**Kick-off: folding camera quadcopter**

Travellers and first-time pilots want an aerial camera that goes in a jacket or day bag and needs the least paperwork. We will build them a foldable camera quadcopter, 20,000 a year.

**Targets**
- Take-off mass under 250 g, the limit of the lightest class.
- Folded, with its propellers, it fits a pouch of 160 x 120 x 65 mm. It folds by hand, without tools.
- 20 minutes in the air on one charge.
- Each rotor can give 1.8 N when the aircraft has to right itself.
- 4K video with a steady, level horizon while the aircraft leans up to 20 degrees any way. The camera must also look straight down.
- It holds its position hands-off, outdoors and indoors.
- The battery is changed in the field without tools. A spare charges by itself from a USB-C phone charger in 2.5 hours.

**Handling**
- A hand may push an opened arm with 16 N at the motor.
- Landings reach 5 g.
- It flies in dry weather, 0 to 35 °C, and must record for the whole flight without shutting off from heat.

**It must work with**
- microSD cards, 15 x 11 x 1 mm, changed from outside.
- Our handset, on 2.4 and 5.8 GHz.

**Cost**
Factory cost is to stay under 90 euros, tooling spread over two years.

**Who makes it**
We are a consumer electronics maker with our own assembly hall and paint line. Around us are toolmakers, stamping and wire shops, machinists, board houses, casters, plastics and rubber moulders, composite laminators, printing bureaus, and the usual catalogue suppliers.

Please come back with a layout, the main numbers, and an honest list of what is tight.

**Design reasoning**

## What the brief means in numbers

At 249 g each rotor carries 0.249 x 9.81 / 4 = 0.61 N in hover. A 5 g landing on two front legs puts 6 N on each. A hand's 16 N at the motor, 82 mm from a hinge, is 1.3 N m, far more than flight ever asks. Heights below are from the floor.

## Four rotors in one pouch

| Choice | Taken | Rejected | Why |
|---|---|---|---|
| Rotor size | 134 mm swept | 100 mm | Ideal hover power goes with 1/diameter: 10.4 W against 13.9 W for four |
| Blades | two, each on its own pivot | one rigid propeller | On a folded front arm it would reach 52 mm past the tail: 197 mm long |
| Arm levels | front arms high, rear arms low | all on one level | Arms of 82 and 80 mm can't share the 74 mm between the hinges |
| Rear hinge | slanted 10° | upright | The folded motor's top would stand at 28.9 mm, under shoulders that begin at 25 mm |
| Arms | moulded channel | carbon tube | A tube still needs a moulded hub and motor seat at its ends, so it adds cost |

The front arms fold 116° straight back. The rear arms fold 117° forward and dive under the body. They fold first, because the front legs cross their path. Folded, the aircraft is 145 mm long, about 106 mm wide over the parked blades (85 mm over arms and motors) and 56 mm high.

Open, front and rear rotor axes are 156 mm apart, which leaves 22 mm between the swept circles.

## Twenty minutes

Two lithium polymer cells in series hold 2 x 3.7 V x 1.6 Ah = 11.8 Wh and weigh 62 g, a quarter of the aircraft. At 35 W that is 20 minutes to an empty pack; with the motors at their listed 1.2 A each in hover, and 5 W more for camera and electronics, it is about 17. For 20 minutes with a tenth in reserve the aircraft may draw 11.8 Wh x 0.9 x 60 / 20 = 32 W, so motors and blades must be matched anew to hover on (32 - 5) / (4 x 7.4) = 0.9 A each. A thrust stand must prove the new pair, at 1.8 N too, and it may cost weight, of which 0.7 g is left, less the card. A single cell would double the current. The controller already lets the pack give 13 A, and two 7 A contact blades a pole carry 14 A.

| Axis | Needs | Has |
|---|---|---|
| Rotor, full thrust | 13 W ideal for 1.8 N | 16 mN m at 14,000 rpm = 23 W, so the blade must reach 56 % of ideal |
| Fold, in flight | 16 N mm motor reaction | 57 N mm from the detent's ramps, before friction |
| Gimbal, each axis | 0.3 mN m for 15 g hung 2 mm out of balance | 3 mN m rated |

The rotor motors are bought 1503 outrunners, driven directly and without sensors. Two 1.5 x 4 x 2 mm ball bearings carry each shaft.

## Hinges that hold without a button

Each hub turns on a 2.5 mm pin and on the boss of a screwed retainer. In the hub a spring presses a keyed cam against two fixed hills. Coiled from 0.9 mm wire, it has 28 N/mm and is squeezed 1.28 mm, so it gives 36 N at the stops and 60 N over the top. The cam is still on its ramp at both ends, so it pulls the arm against its stop.

The same spring seats the hub on the pin's 8.4 mm head: 36 N x 4.2 mm = 151 N mm. Full thrust, taken about the head's inner edge, asks 1.8 x 86 = 155 N mm, less about 13 for the arm's own weight. That leaves little in hand: 6 %, less than springs scatter, so a stronger cam spring or a wider head is needed.

Open, a front arm's flank rests on a shoulder of the chassis about 6 mm from the axis. The hand's push becomes 16 x 82 / 6.1 = 215 N there, so the shoulder is tied into a screw tower and the cup under the hinge.

## A level picture

Looking straight down rules out a fixed camera. A two-axis gimbal under the nose rolls 30° each way and tilts from 90° down to 25° up. The camera sits 5 mm left of the roll axis to balance the tilt motor. Four hollow silicone dampers carry the gimbal. At an estimated 0.55 N/mm each and 22 g hung on them, it bounces near 50 Hz; the rotors hover near 136 Hz (14,000 rpm x √(0.61 / 1.8)).

A satellite receiver holds position outdoors. A camera looking down through the belly does so indoors.

## Heat without a fan

The image processor gives off 1.2 W. It presses through a thermal pad on a finned plate in the belly. Air enters at the nose, runs along the fins and leaves at the tail. The tunnel floor above is closed, to shield the cells.

## Pieces, materials, processes

At 20,000 a year moulds pay for themselves, and the cost aim rules out milled or laminated parts.

| Pieces | Material | Process | What it asks of the shape |
|---|---|---|---|
| Chassis | PC-ABS | injection moulded, painted | a slide for the battery tunnel, 0.5° draft |
| Top shell, belly and arm covers | ABS | injection moulded, painted | walls near 1 mm |
| Battery case, cap, latch, button | ABS V0 | injection moulded; cap and latch painted | 0.3 mm weld ridge round the case's mouth |
| Arms, retainers, blades, gimbal frame | PA6-GF30 | injection moulded; arms painted | edges of 0.5 mm or more on the blades |
| Cams | acetal | injection moulded | a flat for the gate |
| Camera housing | ABS | injection moulded | split through the lens axis |
| Tail light lens; leg boots | PC; TPU | injection moulded | boots strip off the core |
| Pivot pins | stainless steel 420 | cold headed, groove turned, hardened | plain shank, flat head |
| Blade screws | steel 23MnB4 | headed, thread rolled, hardened | shoulder sets the blade's play |
| Heat sink | aluminium A380 | die-cast | 4° draft on the fins |
| Dampers | silicone | compression moulded | tails that pull them through their holes |
| Springs | spring steel; stainless 304 | coiled | closed ends |
| Five boards | FR4 | etched, reflowed | |

Motors, camera modules, cells, receiver, connectors, clips and small screws are bought. Cam, spring and front retainer are the same left and right, which saves tools.

## Wires through a moving joint

Three 0.7 mm leads run inside each arm and round a groove in the hub. Folding winds about 9 mm onto the hub, so each lead keeps a slack loop there. Antennas stand upright in the front legs, and their coaxial leads take the same way.

Harness plugs that carry the pack's 7.4 V have seven ways. The satellite receiver's and the gimbal motors' have six, so a plug with the pack's supply won't enter their sockets.

## The pack

It slides in from the tail and a sprung latch hooks the top shell. Charger, fuse, protection and USB-C socket are inside it, so a spare charges alone. At its tight end the case leaves 1.3 mm over the cells, 8 % of their height, for swelling.

## Assembly and service

1. Rear retainers go on the chassis; the rear arms come up from below and are pinned and clipped.
2. Front arms are built aside with retainer and pin, then screwed down from above.
3. Flight board in, motor leads soldered on the open deck.
4. Gimbal hung on its dampers, with the camera's lead fed down a duct.
5. Video board, heat sink and belly cover from below.
6. Satellite board, the pack, top shell with four screws, and last the blades.

A blade changes with one screw. The card comes out through the side of the belly. Its socket hangs under the video board, 1.6 mm behind the board's edge: at the edge itself the card would stand 1.3 mm out of the belly, and here it ends 0.3 mm inside, over a notch for the nail.

## Check against the brief

| Target | Verdict |
|---|---|
| Under 250 g | To be tested: with the card's socket of 0.3 g the design weight is 249.3 g, which leaves only 0.7 g for the card and whatever the new motors and blades add, so weigh the first series. Moulding and paint scatter more than that: lighten the shells before their moulds are cut |
| Pouch 160 x 120 x 65 | Met: 145 x 106 x 56 mm, blades parked along the arms. Folds by hand: the detent asks 60 N x 1.6 mm = 96 N mm, or 1.2 N at the motor, plus friction |
| 20 minutes | Missed in practice: 17 to 20 to an empty pack, 16 to 18 with a tenth in reserve |
| 1.8 N a rotor | To be tested, one rotor at a time; four at 4.6 A would exceed the 13 A limit |
| Level at 20° lean, straight down | Range met: 25° up, 30° roll, and 90° down with the body level. Leaning back 20°, straight down needs 110°. The tilt's pegs leave room for about 113°, so its set limit of 90° must move, and the camera's lead be checked for slack. Clear picture missed: at 20° forward lean a front blade's tip passes about 42° beside and 20° above the lens's axis, inside its 110°; it needs a narrower lens, as a crop would cost pixels of the 4K. Steadiness to be tested; yaw has no gimbal axis |
| Holds position | To be tested |
| Battery change | Met, by hand: a finger's 6 N frees the latch, and a nail draws the pack by its ledge |
| Charge in 2.5 h | To be tested: 11.8 Wh / (7.5 W x 0.9) = 1.75 h, plus the taper |
| 16 N on an arm | To be tested; the stops' edges are the most stressed plastic. A push up or down puts the same 1.3 N m on pin, retainer and screws, which is still to be calculated |
| 5 g landing | To be tested: 6 N on a leg asks about 500 N mm, so the arm rocks through its hinge play; the retainer and its screws must be sized for that |
| Flies at 0 °C, records at 35 °C | To be tested: flight time on cold cells, and the processor's heat over a whole flight |
| Card and handset | Card met: a slot of 12 x 1.6 mm, and behind it a socket with room for 11.1 x 1.1 mm, take its 11 x 1 mm; radio range to be tested |
| 90 euros | Not costed, and no tool can be ordered until it is; served by moulded arms, headed pins, shared hinge pieces and sensorless motors |

The model that follows still has the 1.2 A motors, the 110° lens and the 36 N cam springs. They hold up its release: it lands too early, its blades enter the picture and its hinges have too little in hand.

design.py (build123d, millimetres) builds the pieces and their assembly, and ends with product, the parts list, where each made piece names the folder of its shop programs. Its other words: bodies: what moves as one, the first standing still; joins: how the copies of a body hold; joints: a tree, each at 0 in the pose drawn; after: joints that move first; holds_by: the pair that keeps a setting, or hand, or load; lifted: off the floor for this move; stops: copies that meet at the end of a range; followers: pushed along until they touch; springs: their two ends; cables: drawn only; order: each copy with the way it comes from, and how far; show: about six seconds of the product at work; comes_out: pulls right out; yearly: how many are made in a year; spec: the ratings, loads, sizes and flows of such a product; drives: what moves each axis; tools: tool points with their payload; balances: it walks, flies, swims or balances. Part 1 of 4:

FILE: design.py
"""Folding 249 g camera quadcopter. x to the right, y to the nose, z up; the origin lies on the floor amid the four rotors."""

import functools
import math

from build123d import *


# ---- Common sizes
UP, DOWN, AHEAD, ASTERN, RIGHT, LEFT = [0, 0, 1], [0, 0, -1], [0, 1, 0], [0, -1, 0], [1, 0, 0], [-1, 0, 0]
WALL = 1.0  # shells and covers
DRAFT = 1.0
LEAST_DRAFT = 0.6
CORNER_R, THIN_CORNER_R, ROOT_R = 0.7, 0.5, 0.4  # inside corners: half of a wall of 1.3 or of 1, and less at the roots of ribs and bosses
SCREW_D, SCREW_LENGTH, LONG_SCREW_LENGTH = 1.7, 5, 6  # thread-forming screws; the long ones pass 2 mm of seat
PILOT_D, CLEAR_D, HEAD_ROOM_D, BOSS_D = 1.38, 2.1, 3.7, 3.6
PILOT_DEPTH, SHELL_SEAT, BELLY_SEAT = 4.8, 1.2, 1.1  # the seats are the walls under the screws' heads
M16_LENGTH, M16_CLEAR_D = 3, 1.9  # ISO 7045 M1.6 with a nylon locking patch, into all motors

# ---- Top shell
SEAM_Z, CROWN_Z = 29, 57  # heights
SKIRT_DRAFT = 1.5
FLANK = [  # corners from tail to nose: (x, y, radius) at the seam, the same at the crown, and the height where the flank turns in
    ((15, -57.6, 6), (3, -52, 5), 35),
    ((21.6, -52.6, 4), (9.5, -49, 5), 35),
    ((23, 20.5, 9), (19.6, 20, 14), 42),
    ((32.3, 30, 6), (21.5, 31, 12), 43),
    ((30.8, 65.3, 20), (15.5, 62, 17), 39),
    ((14.8, 86, 14), (6, 75, 9), 34),
]
RIM = [corner[0] for corner in FLANK]
DECK_CROWN = 0.0028  # the deck falls by this times x squared
DECK = [  # y, height in the middle, and how far it swells up again toward the shoulder's ridge
    (-62, 45.6, 0), (-47, 49.2, 0), (-33, 51.3, 0), (-18, 52.7, 0), (0, 53.7, 0), (20, 54.4, 0.2),
    (38, 54.3, 1.1), (55, 53, 1.3), (70, 49.6, 0.5), (82, 44.3, 0), (90, 39, 0),
]
RIDGE_X, RIDGE_R = 23, 4.5
SPINE = [  # from its U-shaped end to the nose: (x, y) of its top edge, (x, y) of its foot, and its height
    (1.5, -10.3, 2.1, -19, 1.5), (6.5, -9.2, 8.3, -17.2, 1.5), (10.5, -5.8, 13.6, -11.6, 1.5), (13.2, -0.5, 16.8, -3.5, 1.4), (15.2, 8, 18.4, 7, 1.3), (16.3, 20, 19.5, 20, 1.2),
    (15.9, 32, 21.5, 32, 1.3), (14.3, 46, 21.8, 46, 1.7), (12.5, 58, 20.8, 58, 1.6), (10.8, 68, 17.8, 68, 0.7), (8.5, 78, 11.5, 78, -0.6),
]
LUG = [(17, -52.6, 0), (20, -52.6, 0), (33.2, -40.6, 4), (33.2, -30.4, 4), (17, -22.3, 0)]  # rear hinge lug, and the wing that roofs it
WING_Z, WING_CHAMFER, WING_SEAM = 32.4, 0.8, 0.45
BAY = [(17.5, -64, 0), (17.5, -48.3, 1.4), (0, -45.2, 80)]  # notch for the battery's head
TIP_Y, TIP_LEAN = -55.5, 3.5  # the shell's two tips beside that notch lean forward, so that the mould's halves shut on a slope
CATCH_W, CATCH_Z, CATCH_Y = 12, 46.4, -45.3  # lip that the battery latch hooks behind
NOSE_SCREW, NOSE_SCREW_Z = (24.3, 56.5), 44  # shell screws
TAIL_SCREW, TAIL_SCREW_Z, TAIL_SEAT_Y = (21.3, -47), 27, -44.6
TAIL_PILOT_DEPTH = 4.3  # it ends under the wing's seam

# ---- Chassis and belly
PAN_Z, PAN_CHAMFER, GUTTER_Y, GUTTER_Z = 25, 2.6, 19, 27.4  # beside the waist the pan is only a gutter
LIP_IN, LIP_T, LIP_H = 1.15, 1.05, 1.2
BELLY = [(18.9, -54.4, 0.8), (18.2, 31, 3)]
BELLY_Z, BELLY_FLOOR_Z, BELLY_DRAFT, BELLY_WALL = 7.5, 2.2, 0.8, 1.2
BELLY_ROOM_R, COVER_ROOM_R = 2.4, 3.4  # the least corner radii that the rooms in the belly and its cover are inset from
TUNNEL_W, TUNNEL_Z, TUNNEL_Y, TUNNEL_DRAFT = 35, (14, 35.6), (-57, 24), 0.5
CEILING_Z, ROOF_Z = 13.1, 36.6
ROOF_WINDOWS, FLOOR_WINDOW, WINDOW_W = ((-37, -11), (-4, 19)), (-34, -14), 20  # over the heat sink the floor is shut, to shield the cells
GUIDE_H, GUIDE_W, GUIDE_L, GUIDE_RAMP, GUIDES_X, GUIDES_Z = 0.18, 1.4, 8, 3, 12.5, (18, 27)  # ribs that leave the seated pack 0.05 of play a side
GIMBAL_BAY = [(8.4, 37.5, 1), (8.4, 50.4, 1), (17.4, 50.4, 2), (17.4, 78.4, 3), (12, 84.2, 10)]
BAY_RIB_X, BAY_RIB_Y, BAY_RIB_Z, BAY_RIB_T = 18.8, (42, 62.6), 31.5, 1.3  # beside the bay, from the hinge's screen to a damper's tower
TOWER_D = 5.7
BELLY_SCREWS = [(12, -49.5), (-12, -49.5), (13, 27), (-13, 27)]
BELLY_TABS_Y = (-46, -32)
DUCT_W, DUCT_Y = 20, 27.3
OUTLET_X, OUTLETS_Y = (18.75, 19.85), ((-20, -8), (-5, 7))  # air that enters at the gimbal bay passes the boards and leaves here
VENTS_Y, VENT_W, VENT_L = (-3.5, 5.5, 14.5), 2.6, 22
END_VENT_X, END_VENT_Z = (2.6, 8.6), 4.6  # air enters the belly at the nose, runs along the fins and leaves at the tail
FEET = [(10.8, -41.5), (-10.8, -41.5)]
CARD_Y, CARD_SLOT = -21, (12, 1.6)  # takes a microSD card, 15 x 11 x 1

# ---- Folds. In a hub's own frame z is the hinge axis, z = 0 the hub's top, x runs along the arm and +y is the side that folds outward
FRONT_PIVOT, FRONT_ANGLE, FRONT_FOLD, FRONT_REACH = (26.4, 37.5, 42), 26, 116, 81.7
REAR_PIVOT, REAR_ANGLE, REAR_FOLD, REAR_REACH = (27, -36.4, 22.8), 27.5, 117, 80.3
REAR_SLANT = 10  # the rear arms swing forward and under
HUB_D, HUB_H, HUB_FLOOR = 13.2, 12.6, 1
GROOVE_D, SLEEVE_D, POCKET_D = 11.5, 8.4, 6.8  # the leads wrap round the sleeve, the detent sits in the pocket
HUB_WEBS = (-14, -46)  # they carry the beam into the sleeve, where the leads never come
KEY_W, KEY_R, NOSE_ANGLE = 1.4, 2.7, 22
JOURNAL_D, JOURNAL_Z = 6.6, -1.4
LOBE_H, LOBE_TOP, LOBE_BASE = 1.35, 7, 55.5  # height and half angles of the retainers' lobes
CAM_LOBE_H = 1  # the cam's lobes have the same ramps under a lower top; they take over 31 degrees from each stop
CAM_D, CAM_T, CAM_FLAT_X = 6.5, 1.6, 2.85  # its lobes and slots, and the pin's head, run in PTFE grease
CAM_Z = JOURNAL_Z - LOBE_H * (2 * LOBE_BASE - FRONT_FOLD / 2) / (LOBE_BASE - LOBE_TOP)  # open or folded, the cam stays on its ramp
CAM_LIFT = CAM_Z - (JOURNAL_Z - LOBE_H - CAM_LOBE_H)
SPRING_D, SPRING_WIRE, SPRING_COILS, SPRING_FREE = 5.2, 0.9, 3, 8.4
SPRING_FITTED = round(CAM_Z - CAM_T + HUB_H - HUB_FLOOR, 2)
PIN_D, PIN_BORE_D, PIN_SEAT_D, PIN_END = 2.5, 2.6, 2.47, 0.8  # it runs in hub and cam, and is pressed into the retainer
PIN_HEAD_D, PIN_HEAD_H, LEAD_IN = 8.4, 0.9, 0.3
CLIP_GROOVE_D, CLIP_GROOVE_W, CLIP_T = 1.9, 0.55, 0.5  # DIN 6799 - 1.9
RETAINER_Z, FRONT_CLIP_Z, RETAINER_D, EAR_D = 0.25, 2.25, 6.9, 4.4  # underside and top of a front retainer
EAR_R, EAR_SPREAD = 10, 70
REAR_EARS, REAR_EAR_Z, REAR_EAR_T, REAR_CLIP_Z = [(22, -29.2), (25.2, -43)], 27.9, 1.4, 6.9
LUG_GAP, LUG_FLOOR, LUG_WALL, LUG_RIB, REAR_STOP_X = 0.35, 2.4, 1.3, 1.6, 24.03
LEAD_SLOT = (19.9, 22.9, -37.8, -32.6)  # a web parts it from the hole for the retainer's boss
FRONT_STOP = [(3, 6.6, 0.3), (6.8, 6.6, 0.3), (8, 9.2, 2), (7.3, 15.7, 0), (5.1, 15.7, 0), (4.6, 9.6, 1), (3, 8.4, 0)]  # in the hub's frame; braced on the shell screw's tower
STOP_TIE = [(1.8, 2, 0), (3, -0.5, 0), (4.4, -0.5, 0), (6.6, 4.8, 0), (4.2, 7.2, 0)]  # under the hub, from the stop to the pin's cup
STOP_PAD_X, STOP_PAD_Z = (4.8, 7.4), -4.5  # the lower half of the beam's flank lies on this pad
HUB_NOSE = [(-2.5, 5, 0), (-2.5, 9.3, 0.3), (-0.8, 9.3, 1), (6.5, 5, 0)]  # on a rear hub; its flat back meets a shoulder on the belly
HUB_NOSE_DROP, HUB_NOSE_RISE = 0.6, 3.8  # it bears close under the lug, so that it pries little

# ---- Arms
BEAM_Y, MOTOR_OFFSET = (-2.5, 6.4), 5.2
BEAM_TOP, BEAM_RIM, BEAM_BOTTOM, BEAM_WALL, BEAM_DRAFT = -0.8, -1.9, -9.1, 0.9, 11  # heights
ROOT_GUSSET = [  # under a front arm's root: height and outline
    (-2.4, [(3.2, -4.9, 0), (7.2, -2.35, 0), (19, -2.35, 0), (19, 0, 0), (3.2, 0, 0)]),
    (-10.9, [(3.2, -4.7, 0), (6.8, -2.2, 0), (9, -2, 0), (9, 0, 0), (3.2, 0, 0)]),
]
BEAM_RIBS, BEAM_RIB_Z = 4, -5.6
CHIN_X, CHIN_RISE = 62, 4.3  # from here the underside rises toward the motor
COVER_BEVEL, COVER_GAP = 20, 0.25
SEAT_D, SEAT_Z, SEAT_FLOOR = 19.4, -3.9, 1.3
FRONT_COVER = dict(seam=[(15.3, -2.5), (9.4, 3.45), (10.8, 6.4)], end=12, neck=11.3)  # root edge; radii about the motor of its end and of the arm's neck
REAR_COVER = dict(seam=[(10.4, -2.5), (8.8, 1.15), (9.1, 6.4)], end=12.2, neck=9.7)
COVER_SCREWS_X, COVER_SEAT_Z, COVER_PAD_L = (23, 59), -6.4, 5.2
LEAD_ANGLE, LEG_ANGLE = 195, 75
LEG_R, LEG_SIZE, LEG_DRAFT, LEG_CORE = 6.85, (4.8, 8.4), 1.6, 16  # front legs
BOOT_WALL, BOOT_FLOOR, BOOT_H = 0.7, 1, 5

# ---- Rotors
BELL_D, BELL_WINDOW_D, BELL_HUB_D, BELL_BAR, BELL_RELIEF = 17.8, 13.6, 7.2, 5.6, 0.5
MOTOR_H, MOTOR_BASE_D, MOTOR_BASE_H, BELL_ROOF, MOTOR_PCD, SHAFT_D = 10, 13.8, 1.8, 3, 9, 1.5
STATOR_D, STATOR_Z, SLOTS, POLES = 15, (3, 6), 12, 14  # size 1503
BEARING_D, BEARING_W, BEARINGS_Z = 4, 2, (0.9, 4.6)  # 681X, 1.5 x 4 x 2
BLADE_PIVOT_R, EYE_D, EYE_H, EYE_BORE_D = 5.5, 6, 2.6, 3.2
BLADE = [  # along the blade, leading and trailing edge, height of the chord's middle, pitch angle, thickness
    (1.7, -2.2, 2.2, 1.3, 0, 2),
    (4, -3.2, 3.6, 1.45, 5, 1.9),
    (8, -3.8, 5.2, 2.15, 15, 1.6),
    (12, -4.4, 6.9, 2.7, 20, 1.4),
    (18, -4.8, 8.4, 2.8, 20, 1.25),
    (26, -4.8, 8.2, 2.7, 17.5, 1.15),
    (36, -4.6, 7.3, 2.6, 14, 1.1),
    (46, -4.1, 5.7, 2.6, 11.5, 1.05),
    (54, -3.6, 4.2, 2.6, 10, 1),
    (61.3, -2.7, 2.5, 2.6, 9, 0.95),
]
BLADE_EDGE, BLADE_TIP_R = 0.5, 1.4  # blunt enough to fill
EYE_RELIEF_D, EYE_RELIEF_Z = 7.2, 1.9  # a curved step parts the eye from the blade's root
SHOULDER_D, SHOULDER_PLAY, BLADE_HEAD_D, BLADE_HEAD_H, BLADE_THREAD_D, BLADE_THREAD_L = 3, 0.15, 4.4, 1.1, 2, 2.8
RECESS_SPAN, RECESS_W, RECESS_DEPTH = 2.2, 0.55, 0.8
ROTORS = {  # blade hand, direction of the line of its screws, swing of each blade off the radial
    "front right": ("B", 50, (-107, -101)),
    "front left": ("A", 139, (98, 102)),
    "rear left": ("B", 51, (-104, -99)),
    "rear right": ("A", 154, (79.5, 80.5)),
}
PARKED = (90, 80, -95)  # the same for an arm about to fold, measured from the arm
BLADE_SWING = (-145.5, 131.5)  # an A blade swings until it meets its fellow

# ---- Gimbal. Its pieces are drawn about the point where roll and tilt cross
GIMBAL = (0, 71, 16)
ROLL_RANGE, TILT_UP, TILT_DOWN = 30, 25, 90  # it looks up as far as the aircraft leans in fast flight; the nose stays out of its view to 24 degrees
CAMERA_X = -5  # the camera balances the tilt motor about the roll axis
DAMPERS, DAMPER_SEAT_Z, DAMPER_H = [(12.8, 46), (21.8, 65)], 32.5, 5
DAMPER_BALL_D, DAMPER_WALL, DAMPER_SHOULDER_D, DAMPER_BORE_D = 7.6, 0.52, 5, 3.2  # silicone of 25 Shore A, 0.55 N/mm: the gimbal bounces at 50 Hz, the rotors hover at 140
DAMPER_NECK_D, DAMPER_HEAD_D, DAMPER_RIM, DAMPER_CONE, DAMPER_TAIL, DAMPER_TOWER_D = 4.4, 5.7, 0.6, 1.5, (1.6, 3.5), 8
BASE_Z, BASE_T = DAMPER_SEAT_Z + DAMPER_H - GIMBAL[2], WALL
GIMBAL_MOTOR_D, GIMBAL_MOTOR_H, GIMBAL_PCD, MOUNT_T = 13, 7, 8, 1.4
ROLL_MOTOR_Y = -26.6
YOKE_Y = ROLL_MOTOR_Y + GIMBAL_MOTOR_H
CAMERA_W, CAMERA_H, CAMERA_Y, CAMERA_R, CAMERA_WALL = 20, 17, (-10, 10), 4, 1.15
YOKE_X = CAMERA_X + CAMERA_W / 2 + GIMBAL_MOTOR_H
LENS_D, LENS_RING_D, LENS_Y = 10, 12.6, 13
SENSOR_BOARD, SENSOR_Y = 14, (-2.5, -1.5)
TILT_PEG_R, TILT_PEGS = 9.4, (143, 323)  # a hand can't wind the camera's lead up
CAMERA_SCREWS = [(-6.3, 4.6), (-6.3, -4.6)]

# ---- Battery pack
PACK_W, PACK_Z, PACK_Y, PACK_WALL = 34.4, (14.3, 35.3), (-49, 23.5), 0.9
PACK_R, PACK_ROOM_R = 1.5, 2.1  # its long edges, and the larger radius that its room is inset from
HEAD_TAIL_Y, HEAD_PLAN_R, HEAD_TOP_Z, HEAD_R = -58.6, 65, 49.3, 11
FLANGE_Z, CAP_TABS_Z, CAP_WALL = 44.3, (18, 32), 1.15
DIRECTOR_H, DIRECTOR_IN = 0.3, 0.5  # energy director of 90 degrees round the case's mouth; it melts into the cap as they are welded
LATCH = [(6.4, -53, 0.4), (9.6, -45.6, 0)]
LATCH_Z, LATCH_TRAVEL, LATCH_EAR_X, LATCH_EAR_T, LATCH_BEVEL = (45, 49.3), 1.7, 11, 1.15, 0.8
HOOK_W, HOOK_Z = 8, 47.4
LATCH_LEG_X, LATCH_LEG_Y, LATCH_LEG_Z = (9, 12.8), (-50.15, -49.1), 38.5  # two long guides keep it upright wherever the finger presses
LATCH_SPRING_Y, LATCH_SPRING_D, LATCH_SPRING_WIRE, LATCH_SPRING_COILS, LATCH_SPRING_FREE = -50.55, 3, 0.4, 4.5, 6.2  # 3.4 N at rest, 6 N as the hook lets go
SHELF_Z = LATCH_Z[0] - LATCH_TRAVEL
LATCH_SPRING_FITTED = round(LATCH_Z[1] - WALL - SHELF_Z, 2)
LIGHT_W, LIGHT_Z = 22, (39.9, 41.7)
BUTTON_Z, BUTTON_D, BUTTON_FLANGE_D, BUTTON_PLAY, BUTTON_SUNK = 32, 6, 7.8, 0.15, 0.5
LEDGE_W, LEDGE_Y, LEDGE_Z = 17, (-57.9, -56.6), 11.8  # a nail draws the pack by it
BOARD_RIB_X, BOARD_RIB_Z = (8.1, 9.3), (36, 38.6)  # behind the connector
SWITCH_H, SWITCH_TRAVEL = 4.3, 0.25
USB_Z, USB_SHELL, USB_MOUTH, USB_H = 21.5, (8.94, 3.16), (8.34, 2.56), 6.8  # USB Type-C receptacle
CELL, CELL_Y, CELL_Z = (30, 65, 8.2), -11, 16
CELL_TAPE, TAPE_T, FILM_T = (22, 30), 0.5, 0.1
CELL_PAD, CELL_PAD_X = (3, 30, 1.8), 12
THERMISTOR, THERMISTOR_Z = (1.6, 3.5), 22
CONTACTS, CONTACT_PITCH, CONTACT_Z, CONNECTOR_W = 6, 2.5, 39.2, 17
CONTACT_BLADE, CONTACT_FLOAT, CONTACT_FUNNEL = (0.6, 2), 0.35, 0.35  # the sprung contacts follow a blade so far, and the funnel catches it further out

# ---- Boards: outline (x0, x1, y0, y1), height of the underside, thickness, screws
FLIGHT_BOARD = dict(size=(-16.5, 16.5, -45, -1), z=41.2, t=1, screws=[(13.7, -42.2), (-13.7, -42.2), (13.7, -3.8), (-13.7, -3.8)])
SATELLITE_BOARD = dict(size=(-16.5, 16.5, 1, 27), z=44.5, t=0.8, screws=[(13.7, 14), (-13.7, 14)])
VIDEO_BOARD = dict(size=(-15.5, 15.5, -42, 24), z=9, t=1, screws=[(12.7, 21), (-12.7, 21), (-12.7, -10), (12.7, -39), (-12.7, -39)])
GIMBAL_BOARD = dict(size=(-11, 11, 41, 69), z=42.7, t=0.8, screws=[(8.2, 66.2), (-8.2, 43.8)])
BATTERY_BOARD = dict(size=(-15, 15, 16, 42), z=50.2, t=1.6, screws=[(11.8, 28), (-11.8, 28)])  # upright: its y is the aircraft's z, its z the aircraft's -y
BOARD_HOLE_D = 2
PROCESSOR, RADIO, FLOW_CAMERA = (0, 12.5, 11, 1.2), (1, -2.5, 12, 1.7), (0, -35.5, 8, 5)  # x, y, side, height
PAD_T = 1  # squeezed to 0.8
HEAT_PLATE, HEAT_PLATE_Z, HEAT_PLATE_T = (-15.7, 15.7, -13, 24), 5.8, 1.2
FINS_X, FIN_T, FIN_H = (-12.6, -8.4, -4.2, 0, 4.2, 8.4, 12.6), 1.2, 2
SOCKET_PITCH, SOCKET_DEPTH, SOCKET_H = 1, 4.25, 2.9  # JST SH, side entry
WAYS, RAIL_WAYS = 6, 7  # the plugs that carry the pack's 7.4 V are too wide for a socket of the 3.3 V receiver or of a gimbal motor
RAIL_SOCKETS = ("flight to video", "video to flight", "video to gimbal", "gimbal")
SOCKETS = {  # board, middle of the mouth, the way it faces, and whether it hangs under the board
    "flight to video": (FLIGHT_BOARD, (5, -3), 90, False), "flight to satellite": (FLIGHT_BOARD, (-5.5, -3), 90, False), "satellite": (SATELLITE_BOARD, (-5.5, 15), 270, True),
    "video to flight": (VIDEO_BOARD, (9.5, 11), 90, False), "video to gimbal": (VIDEO_BOARD, (-9.5, 11), 90, False),
    "gimbal": (GIMBAL_BOARD, (2, 42), 270, False), "roll motor": (GIMBAL_BOARD, (-10, 55), 180, False), "tilt motor": (GIMBAL_BOARD, (10, 55), 0, False),
}
LEAD_D, LEAD_PITCH, LEAD_Z, LEAD_SLEEVE, WIRE_D = 0.7, 0.75, -4, (1.6, 2.9, 8), 0.5
LOOP_START, LOOP_Z, LOOP_R, LOOP_DIVE, LOOP_RUN = 34, -4.6, 2.9, 80, 3.1  # the loop in a hub pays out the 9 mm that folding winds onto the sleeve
MOTOR_PADS_X, MOTOR_PADS_Y, MOTOR_PAD_PITCH = 15, (-16.5, -32.5), 3  # middle one of the three holes for a front and a rear motor
CELL_PADS_X, CELL_PADS_Z, CELL_LEAD_D, THERMISTOR_PADS = 8, (20.1, 33), 1.4, [(11.3, 18), (13.1, 18)]
COAX_AT, RECEIVER_Y, BAROMETER_Y = [(-2.5, -16.5), (-8, -16.5)], 14, -11.4
CAMERA_SOCKET, CAMERA_SOCKET_Y, CAMERA_LEAD_D = (11, 3, 1.2), 23.4, 1.2  # micro-coaxial, under the front edge of the video board
CARD_SOCKET, CARD_ROOM, CARD_SOCKET_X = (11.5, 12, 1.4), (10.9, 11.1, 1.1), 13.9  # depth, width, height; the card ends just inside the belly's wall
ANTENNA, COAX_D, COAX_R = (3.8, 15, 0.3), 0.64, 7.6  # upright in each front leg; its lead rounds the motor's base


# ---------------------------------------------------------------- drafted features

def tan(degrees):
    return math.tan(math.radians(degrees))


def polar(r, degrees, about=(0, 0)):
    return about[0] + r * math.cos(math.radians(degrees)), about[1] + r * math.sin(math.radians(degrees))


def rect(x0, x1, y0, y1, r=0):
    return [(x0, y0, r), (x1, y0, r), (x1, y1, r), (x0, y1, r)]


def whole(half):
    """The corners of a right half, and of its mirror image."""
    return half + [(-x, y, r) for x, y, r in half[::-1] if x]


def both(*solids):
    return [*solids, *(solid.mirror(Plane.YZ) for solid in solids)]


def outline(corners, inset=0):
    """A closed wire through corners (x, y, radius), moved inward by inset."""
    points = [Vector(x, y) for x, y, _ in corners]
    hand = math.copysign(1, sum(a.cross(b).Z for a, b in zip(points, points[1:] + points[:1])))
    bends = []
    for k, (point, (_, _, r)) in enumerate(zip(points, corners)):
        come, go = (point - points[k - 1]).normalized(), (points[(k + 1) % len(points)] - point).normalized()
        turn = math.atan2(come.cross(go).Z, come.dot(go))
        inward = Vector(-(come + go).Y, (come + go).X).normalized() * hand
        point = point + inward * (inset / math.cos(turn / 2))
        r = r and max(r - inset * math.copysign(1, turn * hand), 0.1)
        reach = r * math.tan(abs(turn) / 2)
        bends.append((point - come * reach, point + (go - come).normalized() * (r / math.cos(turn / 2) - r), point + go * reach, r))
    edges = []
    for (start, middle, end, r), following in zip(bends, bends[1:] + bends[:1]):
        if r:
            edges.append(Edge.make_three_point_arc(start, middle, end))
        if (following[0] - end).length > 1e-5:
            edges.append(Edge.make_line(end, following[0]))
    return Wire(edges)


def stack(corners, levels, on=Plane.XY):
    """A solid through one outline at several (height, inset)."""
    return Solid.make_loft([outline(corners, inset).moved(on.location * Pos(0, 0, z)) for z, inset in levels], ruled=True)


def prism(corners, z0, z1, draft=0, inset=0, on=Plane.XY):
    """An outline at z0, drawn to z1 and narrowing by the draft."""
    return stack(corners, [(z0, inset), (z1, inset + abs(z1 - z0) * tan(draft))], on)


def lengthwise(corners, y0, y1, draft=0, inset=0):
    """The same along y, for corners (x, z, radius)."""
    return prism(corners, -y0, -y1, draft, inset, Plane.XZ)


def cone(at, d, z0, z1, draft=0, on=Plane.XY):
    """A round boss or hole of diameter d at z0, narrowing toward z1 by the draft."""
    plane = Plane(on.from_local_coords((*at, z0)), x_dir=on.x_dir, z_dir=on.z_dir * math.copysign(1, z1 - z0))
    h = abs(z1 - z0)
    return Solid.make_cone(d / 2, d / 2 - h * tan(draft), h, plane) if draft else Solid.make_cylinder(d / 2, h, plane)


def block(x0, x1, y0, y1, z0, z1):
    return Solid.make_box(x1 - x0, y1 - y0, z1 - z0, Plane((x0, y0, z0)))


def pilot(at, z, way, on=Plane.XY, depth=PILOT_DEPTH):
    """The cored hole for a thread-forming screw that enters at z and runs up (way 1) or down (-1)."""
    return cone(at, PILOT_D, z, z + way * depth, LEAST_DRAFT, on)


def rounded(solid, way, r=CORNER_R):
    """The solid with a radius on the edges of its end that lies furthest along a way."""
    return solid.fillet(r, solid.faces().sort_by(Axis((0, 0, 0), way))[-1].edges())


def rooted(solid, floor, r=ROOT_R):
    """What stands of a boss, rib or wall on a plane floor, with a radius at its root."""
    ground = block(-200, 200, -200, 200, -50, 0).moved(floor.location)
    joined = ground.fuse(solid).solid()
    return joined.fillet(r, [edge for face in joined.faces() for wire in face.inner_wires() for edge in wire.edges()]).cut(ground).solid()


def facing_up(z):
    return Plane.XY.offset(z)


def facing_down(z):
    return Plane((0, 0, z), z_dir=DOWN)


def creases(solid):
    """The edges at which two faces meet at an angle."""
    normals = lambda edge: [face.normal_at(edge @ 0.5) for face in solid.faces() if edge in face.edges()]
    return solid.edges().filter_by(lambda edge: (sides := normals(edge))[0].get_angle(sides[-1]) > 10)


def smooth(rows, s):
    """The row whose first value is s, on smooth curves that pass through the rows and never overshoot them."""
    rates = [[(v - u) / (b[0] - a[0]) for u, v in zip(a, b)] for a, b in zip(rows, rows[1:])]
    slopes = [rates[0], *([2 * p * q / (p + q) if p * q > 0 else 0 for p, q in zip(a, b)] for a, b in zip(rates, rates[1:])), rates[-1]]
    k = max(j for j in range(len(rows) - 1) if rows[j][0] <= s)
    h = rows[k + 1][0] - rows[k][0]
    t = (s - rows[k][0]) / h
    return [(1 + 2 * t) * (1 - t) ** 2 * a + t * (1 - t) ** 2 * h * p + t * t * (3 - 2 * t) * b + t * t * (t - 1) * h * q
            for a, b, p, q in zip(rows[k], rows[k + 1], slopes[k], slopes[k + 1])]


def even(rows, step):
    """Rows at even steps: a loft through uneven sections bulges."""
    span = rows[-1][0] - rows[0][0]
    count = round(span / step)
    return [smooth(rows, rows[0][0] + span * k / count) for k in range(count + 1)]


# The frames of the four hubs. The front right and rear left arms are drawn; the other two are their mirror images.
HUBS = {
    "front right": Pos(*FRONT_PIVOT) * Rot(0, 0, FRONT_ANGLE),
    "front left": Pos(-FRONT_PIVOT[0], *FRONT_PIVOT[1:]) * Rot(0, 0, 180 - FRONT_ANGLE),
    "rear left": Pos(-REAR_PIVOT[0], *REAR_PIVOT[1:]) * Rot(0, 0, 180 + REAR_ANGLE) * Rot(REAR_SLANT, 0, 0),
    "rear right": Pos(*REAR_PIVOT) * Rot(0, 0, -REAR_ANGLE) * Rot(-REAR_SLANT, 0, 0),
}
HAND = {"front right": 1, "front left": -1, "rear left": 1, "rear right": -1}
EAR_AXIS = FRONT_ANGLE + NOSE_ANGLE - FRONT_FOLD / 2 + 180  # the retainer's hills stand midway through the fold
FRONT_EARS = [polar(EAR_R, EAR_AXIS + side * EAR_SPREAD, FRONT_PIVOT) for side in (-1, 1)]
FRONT_PLANE, REAR_PLANE = Plane(HUBS["front right"]), Plane(HUBS["rear right"])


# ---------------------------------------------------------------- body

def flank(wall):
    """The shoulders and waist, rolling inward from the seam to the crown."""
    sections = []
    for z in range(SEAM_Z - 2, CROWN_Z + 1, 3):
        corners = []
        for low, high, knee in FLANK:
            f = (max(z - knee, 0) / (CROWN_Z - knee)) ** 2
            corners.append(tuple(a + (b - a) * f for a, b in zip(low, high)))
        sections.append(outline(whole(corners), wall + (z - SEAM_Z) * tan(SKIRT_DRAFT)).moved(Pos(0, 0, z - 0.6 * wall)))
    return Solid.make_loft(sections)


def deck_z(x, y):
    _, top, swell = smooth(DECK, y)
    return top - DECK_CROWN * x ** 2 + swell * (x / RIDGE_X) ** 4


def deck(drop):
    """All that lies under the crowned deck."""
    sections, w = [], 34
    for y, top, swell in even(DECK, 8):
        sink = drop * math.hypot(1, top - deck_z(0, max(y - 1, DECK[0][0])))  # the wall stays even down the nose
        poles = [(w * (k - 2) / 2, y, top - sink - DECK_CROWN * w ** 2 * square + swell * (w / RIDGE_X) ** 4 * (-1) ** k) for k, square in enumerate((1, 0, -1 / 3, 0, 1))]
        sections.append(Wire([Edge.make_bezier(*poles), *Wire.make_polygon([poles[-1], (w, y, SEAM_Z - drop), (-w, y, SEAM_Z - drop), poles[0]], close=False).edges()]))
    return Solid.make_loft(sections)


def spine(drop):
    """The raised shield on the deck; its flanks are the long facets beside the shoulders."""
    sections = []
    for _, x, y, foot_x, foot_y, rise in even([(k, *row) for k, row in enumerate(SPINE)], 0.5):
        edge = Vector(x, y, deck_z(x, y) + rise - drop)
        foot = Vector(foot_x - drop / 2, foot_y, min(deck_z(foot_x, foot_y) - drop - 0.6, edge.Z - 1))
        crown = Vector(0, y, edge.Z) + Vector(0, edge.Y - foot.Y, edge.Z - foot.Z) * (2 * DECK_CROWN * x ** 2 / (edge.Z - foot.Z))
        left = lambda p: Vector(-p.X, p.Y, p.Z)
        sections.append(Wire([Edge.make_bezier(left(edge), crown, edge), *Wire.make_polygon([edge, foot, left(foot), left(edge)], close=False).edges()]))
    return Solid.make_loft(sections)


@functools.cache
def hull(wall):
    """The top shell's outer body (wall 0), or the room inside it."""
    with BuildPart() as body:
        add(flank(wall))
        add(deck(1.03 * wall), mode=Mode.INTERSECT)
        fillet(body.faces().sort_by(Axis.Z)[-1].edges(), RIDGE_R - wall)
        add(spine(1.1 * wall))
    return body.part.solid()


def shell_notches():
    """Openings for the two front arms and for the battery's head."""
    ahead = lambda x: tuple(FRONT_PLANE.from_local_coords((x, BEAM_Y[1] + 0.5, 0)))[:2]
    arm = prism([(21, 19.9, 0), (40, 19.9, 0), (*ahead(18), 0), (*ahead(0), 0), (21, 40, 0)], FRONT_PIVOT[2] + 0.5, SEAM_Z - 1, -3)
    return [*both(arm), prism(whole(BAY), HEAD_TOP_Z + 2, SEAM_Z - 1, -LEAST_DRAFT)]


def behind_tips():
    """All that lies behind the leaning ends of the shell's tail."""
    return prism(rect(-30, 30, TIP_Y - 15, TIP_Y - tan(TIP_LEAN)), SEAM_Z - 1, CROWN_Z, -TIP_LEAN)


def make_top_shell():
    seam = lambda drop: stack(whole(RIM), [(WING_Z - WING_SEAM - drop, -0.25 - drop / 2), (WING_Z + 0.1 - drop, -0.8 - drop / 2)])  # runs along each wing's root
    with BuildPart() as room:
        add(hull(WALL))
        add(both(prism(LUG, SEAM_Z - 1, WING_Z - WALL, DRAFT, WALL + 0.1).cut(seam(WALL))))
        add(both(cone(NOSE_SCREW, BOSS_D, NOSE_SCREW_Z, CROWN_Z, -DRAFT), cone(TAIL_SCREW, BOSS_D, TAIL_SCREW_Z, CROWN_Z, -LEAST_DRAFT)), mode=Mode.SUBTRACT)
        add(prism(rect(-CATCH_W / 2, CATCH_W / 2, CATCH_Y - 3, CATCH_Y), CATCH_Z, CROWN_Z, -LEAST_DRAFT), mode=Mode.SUBTRACT)
    with BuildPart() as shell:
        add(hull(0))
        add(both(stack(LUG, [(SEAM_Z, 0), (WING_Z - WING_CHAMFER, 0.08), (WING_Z, WING_CHAMFER)]).cut(seam(0))))
        add(room.part, mode=Mode.SUBTRACT)
        add(both(cone(TAIL_SCREW, BOSS_D, TAIL_SCREW_Z, SEAM_Z, -LEAST_DRAFT)))
        add([*shell_notches(), behind_tips()], mode=Mode.SUBTRACT)
        add(both(pilot(NOSE_SCREW, NOSE_SCREW_Z, 1, depth=5.6), pilot(TAIL_SCREW, TAIL_SCREW_Z, 1, depth=TAIL_PILOT_DEPTH)), mode=Mode.SUBTRACT)
    return shell.part


def tunnel(start=TUNNEL_Y[0]):
    """The battery's room, from its mouth at the tail or from further back."""
    return rounded(lengthwise(rect(-TUNNEL_W / 2, TUNNEL_W / 2, *TUNNEL_Z, 1.6), start, TUNNEL_Y[1], TUNNEL_DRAFT, (start - TUNNEL_Y[0]) * tan(TUNNEL_DRAFT)), AHEAD)


def guide_strips(y0, y1):
    """Where the ribs that guide the pack run: on both sides, on top and underneath."""
    w = GUIDE_W / 2
    strips = [*(block(-TUNNEL_W / 2, TUNNEL_W / 2, y0, y1, z - w, z + w) for z in GUIDES_Z), *both(block(GUIDES_X - w, GUIDES_X + w, y0, y1, *TUNNEL_Z))]
    return strips[0].fuse(*strips[1:])


def tunnel_ribs():
    """At the tunnel's end; they steady the pack's nose."""
    end, section = TUNNEL_Y[1], rect(-TUNNEL_W / 2, TUNNEL_W / 2, *TUNNEL_Z, 1.6)
    rows = [(end, GUIDE_H), (end - GUIDE_L, GUIDE_H), (end - GUIDE_L - GUIDE_RAMP, -0.1)]
    return guide_strips(rows[-1][0], end).cut(stack(section, [(-y, (y - TUNNEL_Y[0]) * tan(TUNNEL_DRAFT) + h) for y, h in rows], Plane.XZ)).solids()


def tunnel_house(bottom):
    """Walls and roof of the tunnel, where they stand inside the shell."""
    return prism(whole([(BELLY[0][0] - 0.1, -52, 0.5), (BELLY[1][0] - 0.1, TUNNEL_Y[1] + WALL, 1.5)]), ROOF_Z, bottom, -0.5)


def chassis_openings():
    """Openings and cored towers that are formed from below."""
    towers = [cone(NOSE_SCREW, HEAD_ROOM_D, NOSE_SCREW_Z - SHELL_SEAT, PAN_Z - 1, -LEAST_DRAFT), cone(NOSE_SCREW, CLEAR_D, NOSE_SCREW_Z - SHELL_SEAT, NOSE_SCREW_Z),
              cone(TAIL_SCREW, HEAD_ROOM_D, TAIL_SCREW_Z - SHELL_SEAT, PAN_Z - 6, -LEAST_DRAFT), cone(TAIL_SCREW, CLEAR_D, TAIL_SCREW_Z - SHELL_SEAT, TAIL_SCREW_Z)]
    for at in DAMPERS:
        towers += [cone(at, DAMPER_TOWER_D - 2 * WALL, DAMPER_SEAT_Z - WALL, PAN_Z - 1, -DRAFT), cone(at, DAMPER_NECK_D, DAMPER_SEAT_Z - WALL - 0.1, DAMPER_SEAT_Z)]
    towers += [cone(at, 2, FRONT_PIVOT[2] - PILOT_DEPTH - 1, PAN_Z - 1, -LEAST_DRAFT) for at in FRONT_EARS]
    towers += [cone(at, PILOT_D - 0.06, REAR_EAR_Z, PAN_Z - 6, -LEAST_DRAFT) for at in REAR_EARS]
    journal = tuple(REAR_PLANE.from_local_coords((0, 0, LUG_GAP + LUG_FLOOR / 2)))[:2]
    r = JOURNAL_D / 2 + 0.1  # the rear retainer's boss passes the lug's floor, with more room only the way it leans
    towers += [prism(rect(-r, r, -r - 0.25, r + 0.25, r - 0.05), PAN_Z - 5, PAN_Z + 2, on=Plane(Pos(*journal) * Rot(0, 0, -REAR_ANGLE))), prism(rect(*LEAD_SLOT, 1), PAN_Z - 5, PAN_Z + 2)]
    return [*both(*towers), prism(whole(GIMBAL_BAY), PAN_Z - 1, PAN_Z + 2.5),
            prism(rect(-DUCT_W / 2, DUCT_W / 2, TUNNEL_Y[1] + WALL + 0.2, BELLY[1][1] - WALL - 0.6, 1), CEILING_Z - 1, CEILING_Z + WALL),
            *both(*(prism(rect(*OUTLET_X, *span, 0.5), SEAM_Z - 1, PAN_Z - 1, -LEAST_DRAFT) for span in OUTLETS_Y)),
            prism(rect(-WINDOW_W / 2, WINDOW_W / 2, *FLOOR_WINDOW, 3), CEILING_Z - 1, TUNNEL_Z[0] + 1)]

def make_chassis():
    rim = whole(RIM)
    under_lug = lambda z: prism(rect(-30, 30, -30, 30), z, z - 15, on=REAR_PLANE) & block(0, 50, -70, 0, 0, PAN_Z - 0.8 + z)  # square to the hinge, then level
    belly = prism(whole(BELLY), SEAM_Z, BELLY_Z, BELLY_DRAFT)
    with BuildPart() as lug_room:
        pocket = prism(LUG, SEAM_Z + 2, PAN_Z - 6, 2, LUG_WALL).cut(under_lug(LUG_GAP + LUG_FLOOR)).cut(tunnel_house(CEILING_Z))
        add(pocket.cut(block(0, 50, -70, TAIL_SEAT_Y, 0, CROWN_Z)))
        fillet(creases(lug_room.part).filter_by(lambda edge: edge.bounding_box().max.Z < SEAM_Z), CORNER_R)
        add(pocket & block(0, 50, -70, REAR_EARS[1][1], 0, CROWN_Z))  # the shell's boss fills this end, out to its corners
        add([cone(at, BOSS_D + 0.2, REAR_EAR_Z, PAN_Z - 6, -DRAFT) for at in REAR_EARS], mode=Mode.SUBTRACT)
        add([prism(rect(15, x, y - LUG_RIB / 2, y + LUG_RIB / 2), REAR_EAR_Z - 0.2, PAN_Z - 6, -DRAFT) for x, y in REAR_EARS], mode=Mode.SUBTRACT)  # they tie the bosses to the tunnel
        add(prism([(15, -55, 0), (32, -55, 0), (28, -46.5, 0), (24, TAIL_SEAT_Y, 0), (15, TAIL_SEAT_Y, 0)], TAIL_SCREW_Z, PAN_Z - 6, -DRAFT), mode=Mode.SUBTRACT)
    with BuildPart() as room:
        add(stack(rim, [(SEAM_Z + 2, LIP_IN + LIP_T - 0.06), (PAN_Z + 2.6, LIP_IN + LIP_T), (PAN_Z + WALL, 3.2)]))
        fillet(creases(room.part) - room.faces().sort_by(Axis.Z)[-1].edges(), WALL)
        add([block(-40, 40, -70, GUTTER_Y, PAN_Z, GUTTER_Z), block(-40, 40, -70, -45, PAN_Z, SEAM_Z + 3)], mode=Mode.SUBTRACT)
        add(rooted(tunnel_house(PAN_Z), facing_up(GUTTER_Z), THIN_CORNER_R) & block(-40, 40, -70, GUTTER_Y, PAN_Z, SEAM_Z), mode=Mode.SUBTRACT)
        add(both(lug_room.part.solid()))
        add(prism(rect(-16.6, 16.6, TUNNEL_Y[1], BELLY[1][1] - WALL - 0.1, 1.5), PAN_Z + 2, CEILING_Z + WALL, DRAFT))  # cable duct down to the belly
        add(tunnel_house(CEILING_Z), mode=Mode.SUBTRACT)
    with BuildPart() as belly_room:
        add(prism([(x, y, max(r, BELLY_ROOM_R)) for x, y, r in whole(BELLY)], BELLY_Z, CEILING_Z, DRAFT, BELLY_WALL + 0.3))
        add(lengthwise(rect(-TUNNEL_W, TUNNEL_W, TUNNEL_Z[0] - BELLY_WALL, SEAM_Z), *TUNNEL_Y, TUNNEL_DRAFT), mode=Mode.SUBTRACT)  # toward the tail its ceiling follows the tunnel's floor
        fillet(creases(belly_room.part) - belly_room.faces().sort_by(Axis.Z)[0].edges(), CORNER_R)
    with BuildPart() as rear_stop:
        top = PAN_Z - REAR_PIVOT[2]
        back = HUB_NOSE[0][0] + (top - BEAM_RIM) * tan(LEAST_DRAFT)
        add(prism([(back, -7.7, 0), (back, -10, 0), (-4.8, -10, 0), (-6.7, -6.4, 0), (-3.6, -6.4, 0)], top, BEAM_RIM - HUB_NOSE_DROP, LEAST_DRAFT, on=Plane(Pos(*REAR_PIVOT) * Rot(0, 0, -REAR_ANGLE))))
        add(cone((0, 0), HUB_D + 0.6, 5, -HUB_H, on=REAR_PLANE), mode=Mode.SUBTRACT)
    with BuildPart() as front_stop:
        flank_y = lambda z: BEAM_Y[1] - (BEAM_RIM - z) * tan(BEAM_DRAFT)
        with BuildSketch(Plane.YZ):
            Polygon((flank_y(STOP_PAD_Z), STOP_PAD_Z), (flank_y(BEAM_BOTTOM), BEAM_BOTTOM), (flank_y(BEAM_BOTTOM) - 0.1, -20), (9, -20), (9, STOP_PAD_Z), align=None)
        extrude(amount=10)
        add(prism([(STOP_PAD_X[0], 4, 0), (STOP_PAD_X[1], 4, 0), (STOP_PAD_X[1], 6.4, 0), (7, 8, 0), (STOP_PAD_X[0], 8, 0)], STOP_PAD_Z, PAN_Z - FRONT_PIVOT[2], -LEAST_DRAFT), mode=Mode.INTERSECT)
        add([prism(corners, top, PAN_Z - FRONT_PIVOT[2], -LEAST_DRAFT) for corners, top in ((FRONT_STOP, BEAM_TOP), (STOP_TIE, -HUB_H - 0.4))])
        add(stack(rim, [(CROWN_Z, 0.4), (SEAM_Z - 1, 0.4), (PAN_Z + WALL / 2, PAN_CHAMFER)]).moved(FRONT_PLANE.location.inverse()), mode=Mode.INTERSECT)  # it stays inside the pan
    with BuildPart() as lug:
        add(prism(LUG, SEAM_Z, PAN_Z - 6, 2))
        add(under_lug(LUG_GAP), mode=Mode.SUBTRACT)
        add(rooted(belly & block(15, 30, LUG[0][1], 0, 0, SEAM_Z), Plane(REAR_PLANE.location * Pos(0, 0, LUG_GAP) * Rot(180, 0, 0)), CORNER_R)
            & prism(LUG, SEAM_Z, PAN_Z - 6, 2) & block(18, 30, LUG[2][1], 0, PAN_Z - 5, SEAM_Z))  # the radius at its root
        add([rear_stop.part.solid(), prism(rect(17.6, REAR_STOP_X, -27.6, -26.2, 0.3), REAR_PIVOT[2] - 4.4, REAR_PIVOT[2] - 0.4, -LEAST_DRAFT)])  # they stop the arm, open and folded
    with BuildPart() as lip:
        add(prism(rim, SEAM_Z, SEAM_Z + LIP_H, 2, LIP_IN))
        add([block(-40, 40, -70, -22, SEAM_Z - 1, SEAM_Z + 3), block(-40, 40, 14, 52, SEAM_Z - 1, SEAM_Z + 3)], mode=Mode.SUBTRACT)
    with BuildPart() as screen:  # a curved wall behind each front hub ties its two posts together
        add(cone(FRONT_PIVOT[:2], 2 * EAR_R - 1.8, FRONT_PIVOT[2] - 2.5, PAN_Z + WALL / 2, -0.5))
        add(cone(FRONT_PIVOT[:2], 2 * EAR_R - 4, FRONT_PIVOT[2], PAN_Z, 0.5), mode=Mode.SUBTRACT)
        add(prism([(*at, 0) for at in (FRONT_PIVOT[:2], FRONT_EARS[0], polar(30, EAR_AXIS - 50, FRONT_PIVOT), polar(30, EAR_AXIS + 50, FRONT_PIVOT), FRONT_EARS[1])], PAN_Z, CROWN_Z), mode=Mode.INTERSECT)
    with BuildPart() as cup:  # it takes the pin's head
        add(cone(FRONT_PIVOT[:2], PIN_HEAD_D + 2.4, FRONT_PIVOT[2] - HUB_H - 0.2, PAN_Z + WALL / 2, -DRAFT))
        add(stack(rim, [(CROWN_Z, 0.15), (SEAM_Z - 1, 0.15), (PAN_Z + WALL / 2, PAN_CHAMFER)]), mode=Mode.INTERSECT)
    with BuildPart() as chassis:
        add(stack(rim, [(SEAM_Z, 0), (SEAM_Z - 1, 0.03), (PAN_Z, PAN_CHAMFER)]))
        add([belly, rooted(belly, facing_down(PAN_Z), CORNER_R) & block(-40, 40, LUG[-1][1] - 2, 40, PAN_Z - 2, PAN_Z)])
        add([*both(lug.part.solid()), *lip.part.solids(), tunnel_house(PAN_Z + WALL)])
        add(room.part, mode=Mode.SUBTRACT)
        add(belly_room.part, mode=Mode.SUBTRACT)
        # front hinges: posts for the retainer, a cup for the pin's head, and the two stop shoulders
        floor, post = PAN_Z + WALL / 2, FRONT_PIVOT[2] + RETAINER_Z
        on_pan = lambda solid: rooted(solid, facing_up(PAN_Z + WALL), THIN_CORNER_R)
        folded = FRONT_PIVOT[0] + BEAM_Y[0]
        add(both(on_pan(screen.part.solid()), *(on_pan(cone(at, BOSS_D + 0.4, post, floor, -LEAST_DRAFT)) for at in FRONT_EARS),
                 cup.part.solid(), front_stop.part.solid().moved(FRONT_PLANE.location),
                 prism([(folded - 2.4, 28, 0.3), (folded - 3.5, 22.5, 0.3), (folded - 2.4, 22.3, 0.3), (folded, 26, 0.4), (folded, 27.6, 0.3)], FRONT_PIVOT[2] + BEAM_RIM, floor + 0.3, -LEAST_DRAFT)))
        head_z = FRONT_PIVOT[2] - HUB_H
        add(both(cone(FRONT_PIVOT[:2], PIN_HEAD_D + 0.2, head_z, head_z - PIN_HEAD_H - 0.5, LEAST_DRAFT), cone(FRONT_PIVOT[:2], PIN_HEAD_D - 2.8, head_z, PAN_Z + WALL + 0.1, DRAFT)), mode=Mode.SUBTRACT)
        add(both(on_pan(cone((0, 0), TOWER_D + 0.1, NOSE_SCREW_Z, floor, -LEAST_DRAFT, Plane(Pos(*NOSE_SCREW) * Rot(0, 0, FRONT_ANGLE - 95)))),
                 *(on_pan(cone(at, DAMPER_TOWER_D, DAMPER_SEAT_Z, floor, -DRAFT)) for at in DAMPERS)))
        add(both(on_pan(prism(strap(*((BAY_RIB_X, y) for y in BAY_RIB_Y), BAY_RIB_T), BAY_RIB_Z, floor, -LEAST_DRAFT))))
        # posts for the boards and the belly cover
        standing = [(at, board["z"], SCREW_LENGTH - board["t"] + 0.5) for board in (FLIGHT_BOARD, SATELLITE_BOARD) for at in board["screws"]]
        hanging = [(at, VIDEO_BOARD["z"] + VIDEO_BOARD["t"]) for at in VIDEO_BOARD["screws"]]
        add([rooted(cone(at, BOSS_D, z, ROOF_Z - 0.1, -DRAFT), facing_up(ROOF_Z)) for at, z, _ in standing])
        ceiling = lambda y: facing_down(CEILING_Z) if y > FLOOR_WINDOW[0] else Plane(Pos(0, TUNNEL_Y[0], TUNNEL_Z[0] - BELLY_WALL) * Rot(180 + TUNNEL_DRAFT, 0, 0))
        add([rooted(cone(at, BOSS_D, z, CEILING_Z + 0.1, -DRAFT), ceiling(at[1])) for at, z in hanging + [(at, BELLY_Z) for at in BELLY_SCREWS]])
        add([*(pilot(at, z, -1, depth=depth) for at, z, depth in standing), *(pilot(at, z, 1, depth=5) for at, z in hanging), *(pilot(at, BELLY_Z, 1) for at in BELLY_SCREWS),
             *both(*(pilot(at, post, -1) for at in FRONT_EARS))], mode=Mode.SUBTRACT)
        add(tunnel(TUNNEL_Y[0] - 3), mode=Mode.SUBTRACT)
        add(tunnel_ribs())
        add([*(prism(rect(-WINDOW_W / 2, WINDOW_W / 2, *span, 3), ROOF_Z + 1, TUNNEL_Z[1] - 2) for span in ROOF_WINDOWS),
             block(-30, 30, -60, -46.2, SEAM_Z + 1, ROOF_Z + 1),
             *both(prism(rect(15, 19.4, -38.5, -29.5), ROOF_Z + 1, SEAM_Z + 1, 3))], mode=Mode.SUBTRACT)  # the rear motors' leads rise here
        add(block(16, 20, CARD_Y - CARD_SLOT[0] / 2, CARD_Y + CARD_SLOT[0] / 2, BELLY_Z - 1, BELLY_Z + CARD_SLOT[1]), mode=Mode.SUBTRACT)
        add(chassis_openings(), mode=Mode.SUBTRACT)
    return chassis.part


def card_notch():
    """Room for the nail that draws the card."""
    return stack(rect(16, 20, CARD_Y - 4, CARD_Y + 4), [(BELLY_Z - 2, 0.3), (BELLY_Z, 0)])


def end_vents():
    """Notches in the belly cover's rim, ahead of the fins and at the tail."""
    return both(*(stack(rect(*END_VENT_X, y - 2, y + 2), [(END_VENT_Z, 0.25), (BELLY_Z, 0)]) for _, y, _ in BELLY))


def belly_openings():
    """Vents, the positioning camera's window and the screws' pockets."""
    return [*(prism(rect(-VENT_L / 2, VENT_L / 2, y - VENT_W / 2, y + VENT_W / 2, 1.2), BELLY_FLOOR_Z - 1, BELLY_FLOOR_Z + WALL, 3) for y in VENTS_Y),
            cone(FLOW_CAMERA[:2], 9, BELLY_FLOOR_Z - 1, BELLY_FLOOR_Z + WALL, 30),
            *(cone(at, HEAD_ROOM_D, BELLY_Z - BELLY_SEAT, BELLY_FLOOR_Z - 1, -DRAFT) for at in BELLY_SCREWS), *(cone(at, CLEAR_D, BELLY_Z - BELLY_SEAT, BELLY_Z) for at in BELLY_SCREWS)]


def make_belly_cover():
    edge = (SEAM_Z - BELLY_Z) * tan(BELLY_DRAFT)
    corners = [(x, y, r + 1.5) for x, y, r in whole(BELLY)]
    side = lambda y: BELLY[0][0] + (BELLY[1][0] - BELLY[0][0]) * (y - BELLY[0][1]) / (BELLY[1][1] - BELLY[0][1]) - edge
    with BuildPart() as room:
        add(stack([(x, y, max(r, COVER_ROOM_R)) for x, y, r in corners], [(BELLY_Z + 1, edge + WALL - 0.05), (BELLY_FLOOR_Z + 2.2, edge + WALL + 0.2), (BELLY_FLOOR_Z + WALL, 2.7)]))
        fillet(creases(room.part) - room.faces().sort_by(Axis.Z)[-1].edges(), WALL)
        add([rooted(cone(at, TOWER_D - 0.2, BELLY_Z + 1, BELLY_FLOOR_Z, -DRAFT), facing_up(BELLY_FLOOR_Z + WALL)) for at in BELLY_SCREWS], mode=Mode.SUBTRACT)
        add(both(*(prism(rect(side(y) - 2.3, side(y), y - 1, y + 1), BELLY_Z, BELLY_FLOOR_Z, -DRAFT) for y in BELLY_TABS_Y)), mode=Mode.SUBTRACT)
    with BuildPart() as cover:
        add(stack(corners, [(BELLY_Z, edge), (BELLY_FLOOR_Z + 1.8, edge + 0.2), (BELLY_FLOOR_Z, 2.3)]))
        add(room.part, mode=Mode.SUBTRACT)
        add(both(*(prism(rect(side(y) - 2.3, side(y) - BELLY_WALL - 0.12, y - 1, y + 1), BELLY_Z, BELLY_Z + LIP_H, 2) for y in BELLY_TABS_Y)))  # they locate it in the chassis
        add([*belly_openings(), *end_vents(), card_notch()], mode=Mode.SUBTRACT)
    return cover.part


# ---------------------------------------------------------------- arms and folds

def beam_plane(slant):
    """The level plane of an arm, in the frame of its hub."""
    return Plane(Rot(-slant, 0, 0))


def arm_plan(reach):
    """Root, beam and motor seat, seen from above."""
    motor, r, inner, outer = (reach, MOTOR_OFFSET), SEAT_D / 2, -110, 155
    step = (outer - inner) / 3
    neck = lambda angle, y: reach + (r - (y - MOTOR_OFFSET) * math.sin(math.radians(angle))) / math.cos(math.radians(angle))
    seat = [(*polar(r / math.cos(math.radians(step / 2)), inner + step * (k + 0.5), motor), r) for k in range(3)]
    return [(0, -5.4, 0), (3.2, -5.2, 0), (7.2, BEAM_Y[0], 3), (neck(inner, BEAM_Y[0]), BEAM_Y[0], 12), *seat, (neck(outer, BEAM_Y[1]), BEAM_Y[1], 3), (0, BEAM_Y[1], 0)]


def cover_plan(cover, reach):
    """All that lies outboard of the cover's root edge."""
    a, b, c = (Vector(*p) for p in cover["seam"])
    a, c = a + (a - b).normalized() * 5, c + (c - b).normalized() * 3
    return [(b.X, b.Y, 0.8), (a.X, a.Y, 0), (a.X, -12, 0), (reach + 15, -12, 0), (reach + 15, 20, 0), (c.X, 20, 0), (c.X, c.Y, 0)]


def leg_body(reach, z0, z1, inset=0):
    on = Plane(Pos(reach, MOTOR_OFFSET) * Rot(0, 0, LEG_ANGLE) * Pos(LEG_R, 0))
    w, l = LEG_SIZE
    return prism(rect(-w / 2, w / 2, -l / 2, l / 2, w / 2 - 0.2), z0, z1, math.copysign(LEG_DRAFT, z0 - z1), inset + (BEAM_RIM - z0) * tan(LEG_DRAFT), on)


def motor_holes(about=(0, 0)):
    return [polar(MOTOR_PCD / 2, LEAD_ANGLE + 60 + 120 * k, about) for k in range(3)]


def arm_openings(reach, slant, cover):
    """What is formed from below and breaks through: lead tunnels at the root and at the motor, and all holes."""
    level, motor, middle = beam_plane(slant), (reach, MOTOR_OFFSET), sum(BEAM_Y) / 2
    seat = COVER_SEAT_Z - WALL

    def tunnel_under(x0, x1, bottom):
        top = BEAM_RIM - BEAM_WALL
        sections = [outline(rect(x0 - drop * tan(3.2), x1 + drop * tan(3), middle - 0.9 - drop * tan(12), middle + 0.9 + drop * tan(12), 0.5)) for drop in (0, top - bottom)]
        return Solid.make_loft([wire.moved(level.location * Pos(0, 0, z)) for wire, z in zip(sections, (top, bottom))], ruled=True)

    return [tunnel_under(5.15, cover["seam"][1][0] + 5, -HUB_H - 1), tunnel_under(reach - cover["neck"] - 2.5, reach - 5.4, BEAM_BOTTOM - 0.4),
            cone((0, 0), PIN_BORE_D, -HUB_H - 1, HUB_FLOOR - HUB_H), cone(motor, 4.6, SEAT_Z - SEAT_FLOOR - 0.5, SEAT_Z, BEAM_DRAFT, level),
            *(cone(at, M16_CLEAR_D, SEAT_Z, SEAT_Z - SEAT_FLOOR - 0.1, -BEAM_DRAFT, level) for at in motor_holes(motor)),
            *(cone((x, middle), HEAD_ROOM_D - 0.2, seat, BEAM_BOTTOM - 1, -BEAM_DRAFT, level) for x in COVER_SCREWS_X),
            *(cone((x, middle), CLEAR_D - 0.1, COVER_SEAT_Z, seat - 0.1, -BEAM_DRAFT, level) for x in COVER_SCREWS_X)]
